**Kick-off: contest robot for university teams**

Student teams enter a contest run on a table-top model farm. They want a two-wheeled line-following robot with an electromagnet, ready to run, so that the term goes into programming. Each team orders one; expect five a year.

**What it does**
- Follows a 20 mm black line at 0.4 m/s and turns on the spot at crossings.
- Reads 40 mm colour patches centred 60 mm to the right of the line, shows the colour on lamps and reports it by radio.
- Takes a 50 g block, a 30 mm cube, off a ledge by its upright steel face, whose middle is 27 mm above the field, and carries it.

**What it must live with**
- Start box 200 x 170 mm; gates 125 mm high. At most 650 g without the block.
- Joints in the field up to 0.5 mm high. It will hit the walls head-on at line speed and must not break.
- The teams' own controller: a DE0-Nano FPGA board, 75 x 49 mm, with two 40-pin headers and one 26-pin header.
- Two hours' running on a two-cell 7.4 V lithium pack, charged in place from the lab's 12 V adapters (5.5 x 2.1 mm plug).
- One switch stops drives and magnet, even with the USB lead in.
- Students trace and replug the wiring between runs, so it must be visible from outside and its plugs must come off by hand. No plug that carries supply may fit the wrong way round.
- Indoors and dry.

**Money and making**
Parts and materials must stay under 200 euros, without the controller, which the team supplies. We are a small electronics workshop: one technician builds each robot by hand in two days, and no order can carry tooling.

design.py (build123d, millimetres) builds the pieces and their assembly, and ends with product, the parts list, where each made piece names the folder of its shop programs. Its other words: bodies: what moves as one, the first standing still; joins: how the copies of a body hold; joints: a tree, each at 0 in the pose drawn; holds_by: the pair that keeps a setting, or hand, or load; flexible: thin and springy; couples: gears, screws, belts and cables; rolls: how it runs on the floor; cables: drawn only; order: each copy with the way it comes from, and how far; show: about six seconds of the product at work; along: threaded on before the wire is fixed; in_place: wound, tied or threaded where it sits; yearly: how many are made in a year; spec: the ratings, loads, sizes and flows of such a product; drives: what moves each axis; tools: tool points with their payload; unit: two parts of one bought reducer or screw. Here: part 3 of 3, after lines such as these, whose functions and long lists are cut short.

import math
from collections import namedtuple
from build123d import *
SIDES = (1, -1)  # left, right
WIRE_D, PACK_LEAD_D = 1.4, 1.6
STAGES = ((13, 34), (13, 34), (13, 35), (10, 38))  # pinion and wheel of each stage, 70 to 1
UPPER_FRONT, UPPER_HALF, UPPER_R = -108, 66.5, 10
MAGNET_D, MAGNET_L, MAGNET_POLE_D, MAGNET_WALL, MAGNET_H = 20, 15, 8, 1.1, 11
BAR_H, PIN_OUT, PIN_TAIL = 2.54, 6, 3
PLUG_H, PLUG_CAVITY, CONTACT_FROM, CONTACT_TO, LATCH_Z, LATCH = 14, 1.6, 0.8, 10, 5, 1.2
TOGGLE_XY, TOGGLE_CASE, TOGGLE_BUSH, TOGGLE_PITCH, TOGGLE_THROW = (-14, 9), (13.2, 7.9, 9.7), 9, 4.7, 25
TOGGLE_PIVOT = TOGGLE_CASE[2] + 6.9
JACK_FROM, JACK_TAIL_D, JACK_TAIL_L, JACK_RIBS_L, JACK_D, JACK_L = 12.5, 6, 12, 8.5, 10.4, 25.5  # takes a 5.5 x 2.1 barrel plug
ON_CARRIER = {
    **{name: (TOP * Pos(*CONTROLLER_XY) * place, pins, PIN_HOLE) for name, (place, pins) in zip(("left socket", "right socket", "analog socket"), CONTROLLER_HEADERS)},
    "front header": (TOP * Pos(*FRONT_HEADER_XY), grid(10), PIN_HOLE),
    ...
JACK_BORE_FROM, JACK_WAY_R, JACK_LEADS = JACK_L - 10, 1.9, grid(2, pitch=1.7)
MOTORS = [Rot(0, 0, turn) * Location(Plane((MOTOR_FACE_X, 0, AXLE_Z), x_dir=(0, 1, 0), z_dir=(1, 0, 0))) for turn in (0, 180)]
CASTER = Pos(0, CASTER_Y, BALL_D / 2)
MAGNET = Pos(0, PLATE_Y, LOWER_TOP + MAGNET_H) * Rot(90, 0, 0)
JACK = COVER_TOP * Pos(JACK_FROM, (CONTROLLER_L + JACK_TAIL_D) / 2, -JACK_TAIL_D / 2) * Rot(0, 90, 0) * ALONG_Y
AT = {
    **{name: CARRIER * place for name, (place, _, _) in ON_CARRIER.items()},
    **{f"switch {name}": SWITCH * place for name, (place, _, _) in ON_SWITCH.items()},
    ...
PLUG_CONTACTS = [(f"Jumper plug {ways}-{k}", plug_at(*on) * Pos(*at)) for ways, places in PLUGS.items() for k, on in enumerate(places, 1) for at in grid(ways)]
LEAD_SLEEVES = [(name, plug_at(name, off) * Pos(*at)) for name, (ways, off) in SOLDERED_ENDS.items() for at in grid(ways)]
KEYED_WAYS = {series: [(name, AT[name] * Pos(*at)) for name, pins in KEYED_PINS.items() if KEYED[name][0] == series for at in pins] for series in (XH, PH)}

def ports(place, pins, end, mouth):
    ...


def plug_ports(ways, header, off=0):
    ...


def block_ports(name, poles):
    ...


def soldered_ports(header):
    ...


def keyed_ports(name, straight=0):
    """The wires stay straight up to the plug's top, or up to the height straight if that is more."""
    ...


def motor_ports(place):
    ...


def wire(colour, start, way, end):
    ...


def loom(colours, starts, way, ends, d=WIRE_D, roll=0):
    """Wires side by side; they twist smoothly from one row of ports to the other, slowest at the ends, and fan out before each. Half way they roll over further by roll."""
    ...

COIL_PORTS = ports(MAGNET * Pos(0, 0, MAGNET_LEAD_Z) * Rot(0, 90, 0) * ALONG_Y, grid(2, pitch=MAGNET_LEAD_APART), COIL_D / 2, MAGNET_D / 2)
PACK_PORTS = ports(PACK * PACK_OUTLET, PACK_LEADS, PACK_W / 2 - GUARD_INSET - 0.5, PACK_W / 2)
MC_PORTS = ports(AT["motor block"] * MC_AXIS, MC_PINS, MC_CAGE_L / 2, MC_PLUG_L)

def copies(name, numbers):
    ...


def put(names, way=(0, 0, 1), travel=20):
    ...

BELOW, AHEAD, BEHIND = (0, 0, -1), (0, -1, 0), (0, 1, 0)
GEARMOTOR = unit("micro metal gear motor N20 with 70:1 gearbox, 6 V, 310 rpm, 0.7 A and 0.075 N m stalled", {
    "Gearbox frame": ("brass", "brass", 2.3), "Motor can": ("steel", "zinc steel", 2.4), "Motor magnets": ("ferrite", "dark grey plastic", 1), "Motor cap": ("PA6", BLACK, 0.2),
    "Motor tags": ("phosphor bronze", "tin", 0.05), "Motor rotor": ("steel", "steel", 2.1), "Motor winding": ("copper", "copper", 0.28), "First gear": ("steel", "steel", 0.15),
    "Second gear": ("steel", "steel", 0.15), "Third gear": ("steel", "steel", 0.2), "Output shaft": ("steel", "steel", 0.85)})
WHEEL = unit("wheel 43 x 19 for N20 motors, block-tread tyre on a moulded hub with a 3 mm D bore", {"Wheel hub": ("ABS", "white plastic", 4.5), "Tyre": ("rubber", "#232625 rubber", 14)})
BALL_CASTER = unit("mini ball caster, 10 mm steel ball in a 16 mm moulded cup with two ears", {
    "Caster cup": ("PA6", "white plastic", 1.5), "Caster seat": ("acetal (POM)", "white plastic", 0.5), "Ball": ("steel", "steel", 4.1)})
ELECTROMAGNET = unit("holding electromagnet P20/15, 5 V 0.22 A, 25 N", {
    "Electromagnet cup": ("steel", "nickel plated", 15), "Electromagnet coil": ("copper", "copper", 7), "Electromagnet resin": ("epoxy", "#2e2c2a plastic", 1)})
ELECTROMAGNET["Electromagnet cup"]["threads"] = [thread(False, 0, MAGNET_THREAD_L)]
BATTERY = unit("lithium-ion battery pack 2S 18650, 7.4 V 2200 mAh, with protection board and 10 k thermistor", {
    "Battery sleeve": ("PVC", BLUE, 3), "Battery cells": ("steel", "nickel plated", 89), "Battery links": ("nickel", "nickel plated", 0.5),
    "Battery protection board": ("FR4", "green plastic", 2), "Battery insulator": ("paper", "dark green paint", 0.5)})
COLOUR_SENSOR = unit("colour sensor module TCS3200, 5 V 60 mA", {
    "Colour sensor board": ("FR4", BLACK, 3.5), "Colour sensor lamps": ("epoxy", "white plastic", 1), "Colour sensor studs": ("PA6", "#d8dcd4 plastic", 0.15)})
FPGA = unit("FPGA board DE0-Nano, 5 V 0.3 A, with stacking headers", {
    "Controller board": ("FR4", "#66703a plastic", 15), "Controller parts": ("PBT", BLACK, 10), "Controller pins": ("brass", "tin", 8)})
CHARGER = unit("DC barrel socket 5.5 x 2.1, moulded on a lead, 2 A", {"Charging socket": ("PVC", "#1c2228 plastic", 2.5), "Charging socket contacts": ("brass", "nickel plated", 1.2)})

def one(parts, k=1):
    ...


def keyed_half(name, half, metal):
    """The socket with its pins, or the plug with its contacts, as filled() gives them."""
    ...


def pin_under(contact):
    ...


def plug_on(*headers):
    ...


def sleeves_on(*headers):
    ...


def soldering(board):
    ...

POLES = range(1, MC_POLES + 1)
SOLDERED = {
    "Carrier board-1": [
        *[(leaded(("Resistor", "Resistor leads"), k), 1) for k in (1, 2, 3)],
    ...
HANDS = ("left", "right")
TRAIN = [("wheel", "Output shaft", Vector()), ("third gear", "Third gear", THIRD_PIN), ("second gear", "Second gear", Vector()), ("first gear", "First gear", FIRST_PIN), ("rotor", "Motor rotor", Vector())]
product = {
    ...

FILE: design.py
    "joins": [
        ["Magnet plate-1", "Lower deck-1", "glue"],  # two tabs in slots, with acrylic cement
        *[[f"Tyre-{k}", f"Wheel hub-{k}", "press"] for k in (1, 2)],  # the wheel is sold with its tyre on
        *[[f"Wheel hub-{k}", f"Output shaft-{k}", "press"] for k in (1, 2)],  # a push fit; the flat carries the torque
        # Pads and tapes are self-adhesive
        ["Battery pad-1", "Lower deck-1", "glue"], ["Battery sleeve-1", "Battery pad-1", "glue"], ["Battery tape-1", "Battery sleeve-1", "glue"],
        ["Battery links-1", "Battery cells-1", "weld"], ["Battery protection board-1", "Battery links-1", "solder"], ["Battery insulator-1", "Battery links-1", "glue"],
        ["Board pad-1", "Lower deck-1", "glue"], ["Magnet switch board-1", "Board pad-1", "glue"],
        *[[lead, board, "solder"] for board, parts in SOLDERED.items() for (_, leads), _ in parts for lead in leads],
        # Sockets and plugs grip their pins with springs and pull off by hand
        *[[pins, f"Socket {n}", "press"] for n in ("40-1", "40-2", "26-1") for pins in (f"Socket contacts {n}", "Controller pins-1")],
        ["Controller pins-1", "Controller board-1", "solder"],
        *[[f"Plug contact-{k}", pin_under(place), "press"] for k, (_, place) in enumerate(PLUG_CONTACTS, 1)],
        *[[f"{series.name} contact-{k}", f"{series.name} pin-{k}", "press"] for series, ways in KEYED_WAYS.items() for k in range(1, len(ways) + 1)],
        *[[f"Motor plug clamp-{k}", f"Motor socket pin-{k}", "press"] for k in POLES],
        *[[f"Cable tie-{k}", held, "tie"] for k in (1, 2) for held in ("Controller cover-1", "Charging socket-1")],
        ["Cover tape-1", "Controller cover-1", "glue"], ["Pin tape-1", "Converter pins-1", "glue"],
        *[[f"Lead sleeve-{k}", pin_under(place), "press"] for k, (_, place) in enumerate(LEAD_SLEEVES, 1)],  # shrunk on
    ],
    "joints": [
        *[{"name": f"{hand} {body}", "type": "hinge", "on": "frame", "moves": f"{hand} {body}", "at": list((place * Pos(at)).position), "axis": [1, 0, 0]} for hand, place in zip(HANDS, MOTORS) for body, _, at in TRAIN],
        {"name": "caster", "type": "ball", "on": "frame", "moves": "ball", "at": list(CASTER.position), "axis": [1, 0, 0]},
        {"name": "power switch", "type": "hinge", "on": "frame", "moves": "lever", "at": list((AT["toggle"] * Pos(0, 0, TOGGLE_PIVOT)).position), "axis": [1, 0, 0], "range": [0, TOGGLE_THROW],
         "holds_by": ["Toggle bush-1", "Toggle lever-1"]},
    ],
    "couples": [{"follows": f"{hand} {fast[0]}", "drive": f"{hand} {slow[0]}", "ratio": -wheel / pinion, "between": [f"{fast[1]}-{k}", f"{slow[1]}-{k}"], "unit": True}
                for k, hand in enumerate(HANDS, 1) for slow, fast, (pinion, wheel) in zip(TRAIN, TRAIN[1:], reversed(STAGES))],
    # Stalled: 2.48 N mm/A x 0.66 A x 70 x 0.9 for each of four stages = 75 N mm. Rated at a quarter of that, which gives 233 rpm or 0.52 m/s.
    "drives": [{"joint": f"{hand} wheel", "by": [f"Motor can-{k}", f"Motor rotor-{k}"], "rated": 0.0187, "peak": 0.075, "speed": 1400, "brake": False} for k, hand in enumerate(HANDS, 1)],
    "rolls": {"along": list(AHEAD), "wheels": [["left wheel", "Tyre-1"], ["right wheel", "Tyre-2"], ["caster.turn", "Ball-1"]]},
    "tools": [{"on": "Electromagnet cup-1", "at": list((MAGNET * Pos(0, 0, MAGNET_L)).position), "payload_kg": 0.05}],
    # Rails
    #   7.4 V, 1.5 A: battery pack, keyed plug, resettable fuse, toggle switch; feeds the converter and the TB6612 bridge (1.2 A for each motor, which stalls at 0.85 A on a full pack);
    #     the controller reads this rail, and PWM keeps the motors' mean to 6 V
    #   5 V, 2 A: converter; feeds the electromagnet (0.22 A), the colour sensor (0.06 A) and, through a diode, the controller's supply lead (0.3 A).
    #     The 5 V pins of the controller's headers are off this rail, so its USB lead feeds neither magnet nor motors
    #   3.3 V, 0.5 A: the controller's regulator; feeds the bridge's logic, the radio (0.045 A), the line sensor (0.03 A), the trimmer and the pull-up of the coil's sense line
    #   charging, 12 V 1 A (10 to 22 V): barrel socket, fuse, blocking diode, LTC4002 charger; gives the pack 1 A up to 8.4 V while its thermistor reads 0 to 50 C. The socket is dead when empty
    # Loads and inputs
    #   each motor: one half of the bridge and a 0.25 A resettable fuse that opens in a jam, by the plug under the carrier and an ochre pair
    #   electromagnet: the MOSFET on the switch board, by the blue pair; gate, 5 V and coil sense go by the front header, ground and 3.3 V by the two-way header behind it;
    #     after the pick, PWM at 60% holds 9 N and keeps the coil to 0.4 W, 20 K warm on its acrylic plate
    #   line sensor: three channels of the controller's converter, by the front header
    #   colour sensor: its front row from the controller's right header, its rear row from the carrier, which shifts the output to 3.3 V
    #   radio: reset, serial lines and handshake from the controller's right header
    #   stop: the toggle switch cuts drives and magnet, with or without the USB lead; the charger lies before it, behind the fuse
    "cables": [
        # Front header to magnet switch: gate, 5 V, coil sense
        *loom(["orange", "red", "brown"], soldered_ports("front header"), [(-18, -98.5, 91), (-30, -97.5, 83), (-29.5, -93, 76), (-28, -86.5, 68), (-23, -83.5, 62.5), (-15, -82, 59), (-2, -82, 56.5), (11.5, -85, 52), (22, -84.5, 43)], keyed_ports("switch socket")[:3]),
        # Magnet switch: ground and 3.3 V, as on the line sensor's header
        *loom(["yellow", "red"], soldered_ports("magnet header"), [(-22.5, -91, 91.5), (-32.5, -91, 87), (-36, -88, 78.5), (-26.5, -81, 68), (-18.5, -78.5, 61.5), (-10, -78, 55), (2, -80, 47.5), (14, -79.5, 43.5), (23, -79, 38)], keyed_ports("switch socket")[3:]),
        # Line sensor: three channels
        *loom(["white", "black", "brown"], plug_ports(3, "front header", 3.5), [(2, -95.5, 90), (-6.5, -96.5, 94), (-20, -92.5, 86.5), (-29, -88, 77.5), (-34.5, -88, 65.5), (-37, -90.5, 54.5), (-45, -88, 50), (-44, -71.5, 56), (-28.5, -65.5, 59.5), (-13.5, -65, 55.5), (-4, -65.5, 42.5)], plug_ports(3, "sensor header", -1)),
        # Line sensor: supply
        *loom(["grey", "red"], keyed_ports("line socket", BAR_H + PLUG_H)[:0:-1], [(1, -92.5, 91.5), (-6.5, -91, 95), (-18.5, -87, 93.5), (-29, -81.5, 82.5), (-34.5, -82.5, 70), (-37, -88, 58.5), (-43.5, -85, 48.5), (-43, -74.5, 52), (-22.5, -69, 58.5), (-10.5, -68.5, 57), (2.5, -67, 44.5)], soldered_ports("sensor header")),
        # Colour sensor's front row: ground, enable, S1 and S0, from pins 30, 28, 26 and 24 of the controller's right header
        *loom(["blue", "green", "yellow", "orange"], soldered_ports("gpio outer")[::-1], [(-18.5, -41.5, 104), (-26.5, -42, 104), (-31.5, -53.5, 97.5), (-34, -63.5, 96), (-42, -76, 93.5), (-48.5, -82.5, 83), (-54, -86, 77), (-54.5, -87, 66), (-57, -88.5, 59), (-61, -88, 48.5)], keyed_ports("module socket", BAR_H + PLUG_H)[::-1], roll=20),
        # Radio, from pins 19, 21, 23 and 25
        *loom(["green", "yellow", "blue", "green"], plug_ports(4, "gpio inner", 1), [(-11.5, -49.5, 103.5), (-8, -56.5, 107.5), (-4, -64.5, 103.5), (-15.5, -70, 93), (-29.5, -66.5, 92.5), (-42.5, -63, 92), (-61, -66.5, 84.5), (-57.5, -78, 74), (-50.5, -78, 73), (-44, -65, 75), (-44, -55, 80.5), (-35, -52.5, 90.5), (-25, -62.5, 86.5)], keyed_ports("radio socket"), roll=-20),
        # Colour sensor's rear row: 5 V, output, S2 and S3
        *loom(["white", "grey", "purple", "blue"], keyed_ports("colour socket")[:4], [(-34.5, -70, 85.5), (-27, -76, 84), (-24, -84, 73.5), (-23.5, -91.5, 60.5), (-28, -103.5, 57), (-35, -103.5, 52), (-42, -100.5, 46.5), (-50, -90.5, 39), (-57.5, -76.5, 40), (-61, -63, 40.5)], soldered_ports("colour rear")),
        # Controller's supply: ground and 5 V; its loop is kept to a bend of three diameters
        *loom(["blue", "purple"], soldered_ports("controller power"), [(-7.5, -13.5, 102.5), (-12, -8, 101), (-16, -5, 90)], keyed_ports("power socket")),
        # Charging lead: centre pin and sleeve
        *loom(["yellow", "blue"], ports(JACK, JACK_LEADS, JACK_TAIL_L, 0), [(13.5, -9.5, 88.5), (-1.5, -11.5, 91.5), (-13.5, -15.5, 93.5), (-29, -13.5, 94.5), (-29.5, -5.5, 82.5)], keyed_ports("charge socket")),
        # Electromagnet, through the plate's window and round the pillar
        *loom(["blue", "blue"], COIL_PORTS, [(15.5, -110.5, 31.5), (21, -104, 35.5), (28, -103.5, 35.5), (36, -106, 36), (46.5, -99.5, 43), (51, -88, 40.5), (54.5, -79.5, 32.5), (55, -75, 26)], block_ports("switch block", 4)[2:]),
        # Left motor; the motors' leads are screwed into their plug on the bench
        wire("ochre", MC_PORTS[2], [(17, -22.5, 61), (22, -11.5, 51.5), (25.5, -4.5, 50), (27, 1, 42.5), (27.5, 2.5, 32)], motor_ports(MOTORS[0])[1]),
        wire("ochre", MC_PORTS[3], [(20.5, -21.5, 60), (23, -14.5, 51), (27.5, -13.5, 49.5), (30, -18.5, 40), (28, -9, 30.5)], motor_ports(MOTORS[0])[0]),
        # Right motor
        *loom(["ochre", "ochre"], MC_PORTS[:2], [(13, -21, 62.5), (20, -7.5, 49.5), (1.5, -4, 46), (-12, -5, 46.5), (-22, -0.5, 40), (-26.5, 1, 29.5)], motor_ports(MOTORS[1])),
        # Battery: plus, thermistor and minus, up through the upper deck's window beside the carrier
        *loom(["red", "white", "black"], PACK_PORTS, [(-24.5, 42.5, 31), (-27, 35.5, 38.5), (-27.5, 21, 43), (-30, 8, 47.5), (-39, -8.5, 52), (-48.5, -19.5, 57), (-53.5, -24.5, 64.5), (-54.5, -24.5, 79), (-46.5, -15, 88), (-41, -8, 84.5)], keyed_ports("battery socket"), PACK_LEAD_D),
    ],
    "order": [
        put("Lower deck-1"),
        {"group": "magnet", "steps": [put("Magnet plate-1"), put(one(ELECTROMAGNET), AHEAD), put("Washer-1", BEHIND), put("Wave washer-9", BEHIND), put("Short screw-5", BEHIND)]},
        put("@magnet"),
        put(one(BALL_CASTER), BELOW),
        put(copies("Caster screw", (1, 2)), BELOW),
        put(copies("Nut", (1, 2))),
        {"group": "line sensor", "steps": [put("Line sensor board-1"), *soldering("Line sensor board-1"), sleeves_on("sensor header")]},
        put("@line sensor", BELOW),
        put(copies("Small screw", (5, 6)), BELOW),
        put(copies("Nut", (3, 4))),
        {"group": "colour sensor", "steps": [put(one(COLOUR_SENSOR)), *soldering("Colour sensor board-1"), sleeves_on("colour rear")]},
        put("@colour sensor"),
        put(copies("Small screw", (7, 8)), BELOW),
        put(copies("Nut", (5, 6))),
        {"group": "magnet switch", "steps": [put("Magnet switch board-1"), *soldering("Magnet switch board-1")]},
        put("Board pad-1"),
        put("@magnet switch"),
        *[step for k, side in enumerate(SIDES, 1) for step in (
            put(one(GEARMOTOR, k)),
            put(f"Motor clamp-{k}"),
            put(copies("Clamp nut", (2 * k - 1, 2 * k))),
            put(copies("Small wave washer", (2 * k - 1, 2 * k)), BELOW),
            put(copies("Small screw", (2 * k - 1, 2 * k)), BELOW),
            put(one(WHEEL, k), (side, 0, 0)))],
        put("Battery pad-1"),
        put(one(BATTERY)),
        put("Battery tape-1"),
        *plug_on("sensor header"),
        put(copies("Pillar", (1, 2, 3, 4))),
        put(copies("Wave washer", (1, 2, 3, 4)), BELOW),
        put(copies("Short screw", (1, 2, 3, 4)), BELOW),
        put("Upper deck-1"),
        {"group": "carrier", "steps": [put("Carrier board-1"), *soldering("Carrier board-1"), sleeves_on("front header", "magnet header")]},
        put("@carrier"),
        put(copies("Wave washer", (5, 6, 7, 8))),
        put(copies("Long screw", (1, 2, 3, 4))),
        {"put": ["Motor plug-1", *copies("Motor plug clamp", POLES)], "path": [[0, 7.5, 0], [0, 0, -10], [UPPER_HALF, 0, 0]]},  # from the left, between the decks
        {"group": "controller", "steps": [
            put(one(FPGA)), sleeves_on("gpio outer", "controller power"), put(copies("Cover spacer", (1, 2, 3))), put("Controller cover-1"), put(copies("Long screw", (5, 6, 7))), put(copies("Controller foot", (1, 2, 3)), BELOW),
            put(one(CHARGER)), {"put": copies("Cable tie", (1, 2)), "in_place": "tied"}]},
        put("@controller", travel=30),
        *[{"put": sum(keyed_half(name, "plug", "contact"), []), "path": [[0, 0, 12], [side * UPPER_HALF, 0, 0]]} for name, side in (("switch socket", 1), ("module socket", -1))],  # between the decks
        *plug_on("gpio inner", *[name for name in ON_CARRIER if name != "battery socket"]),
        *plug_on("battery socket"),
        put("Cover tape-1"),
        put("Pin tape-1", travel=4),
    ],
    "show": [
        {"move": {"power switch": TOGGLE_THROW}, "seconds": 0.4},
        {"move": {"roll": 150}, "seconds": 1.5},
        {"light": True, "seconds": 0.7},
        {"move": {"roll": 260}, "seconds": 1.2},
        {"move": {"roll": 0}, "seconds": 2},
        {"move": {"power switch": 0}, "seconds": 0.4},
    ],
    "spec": {"grams": 550, "volts": 7.4},
}
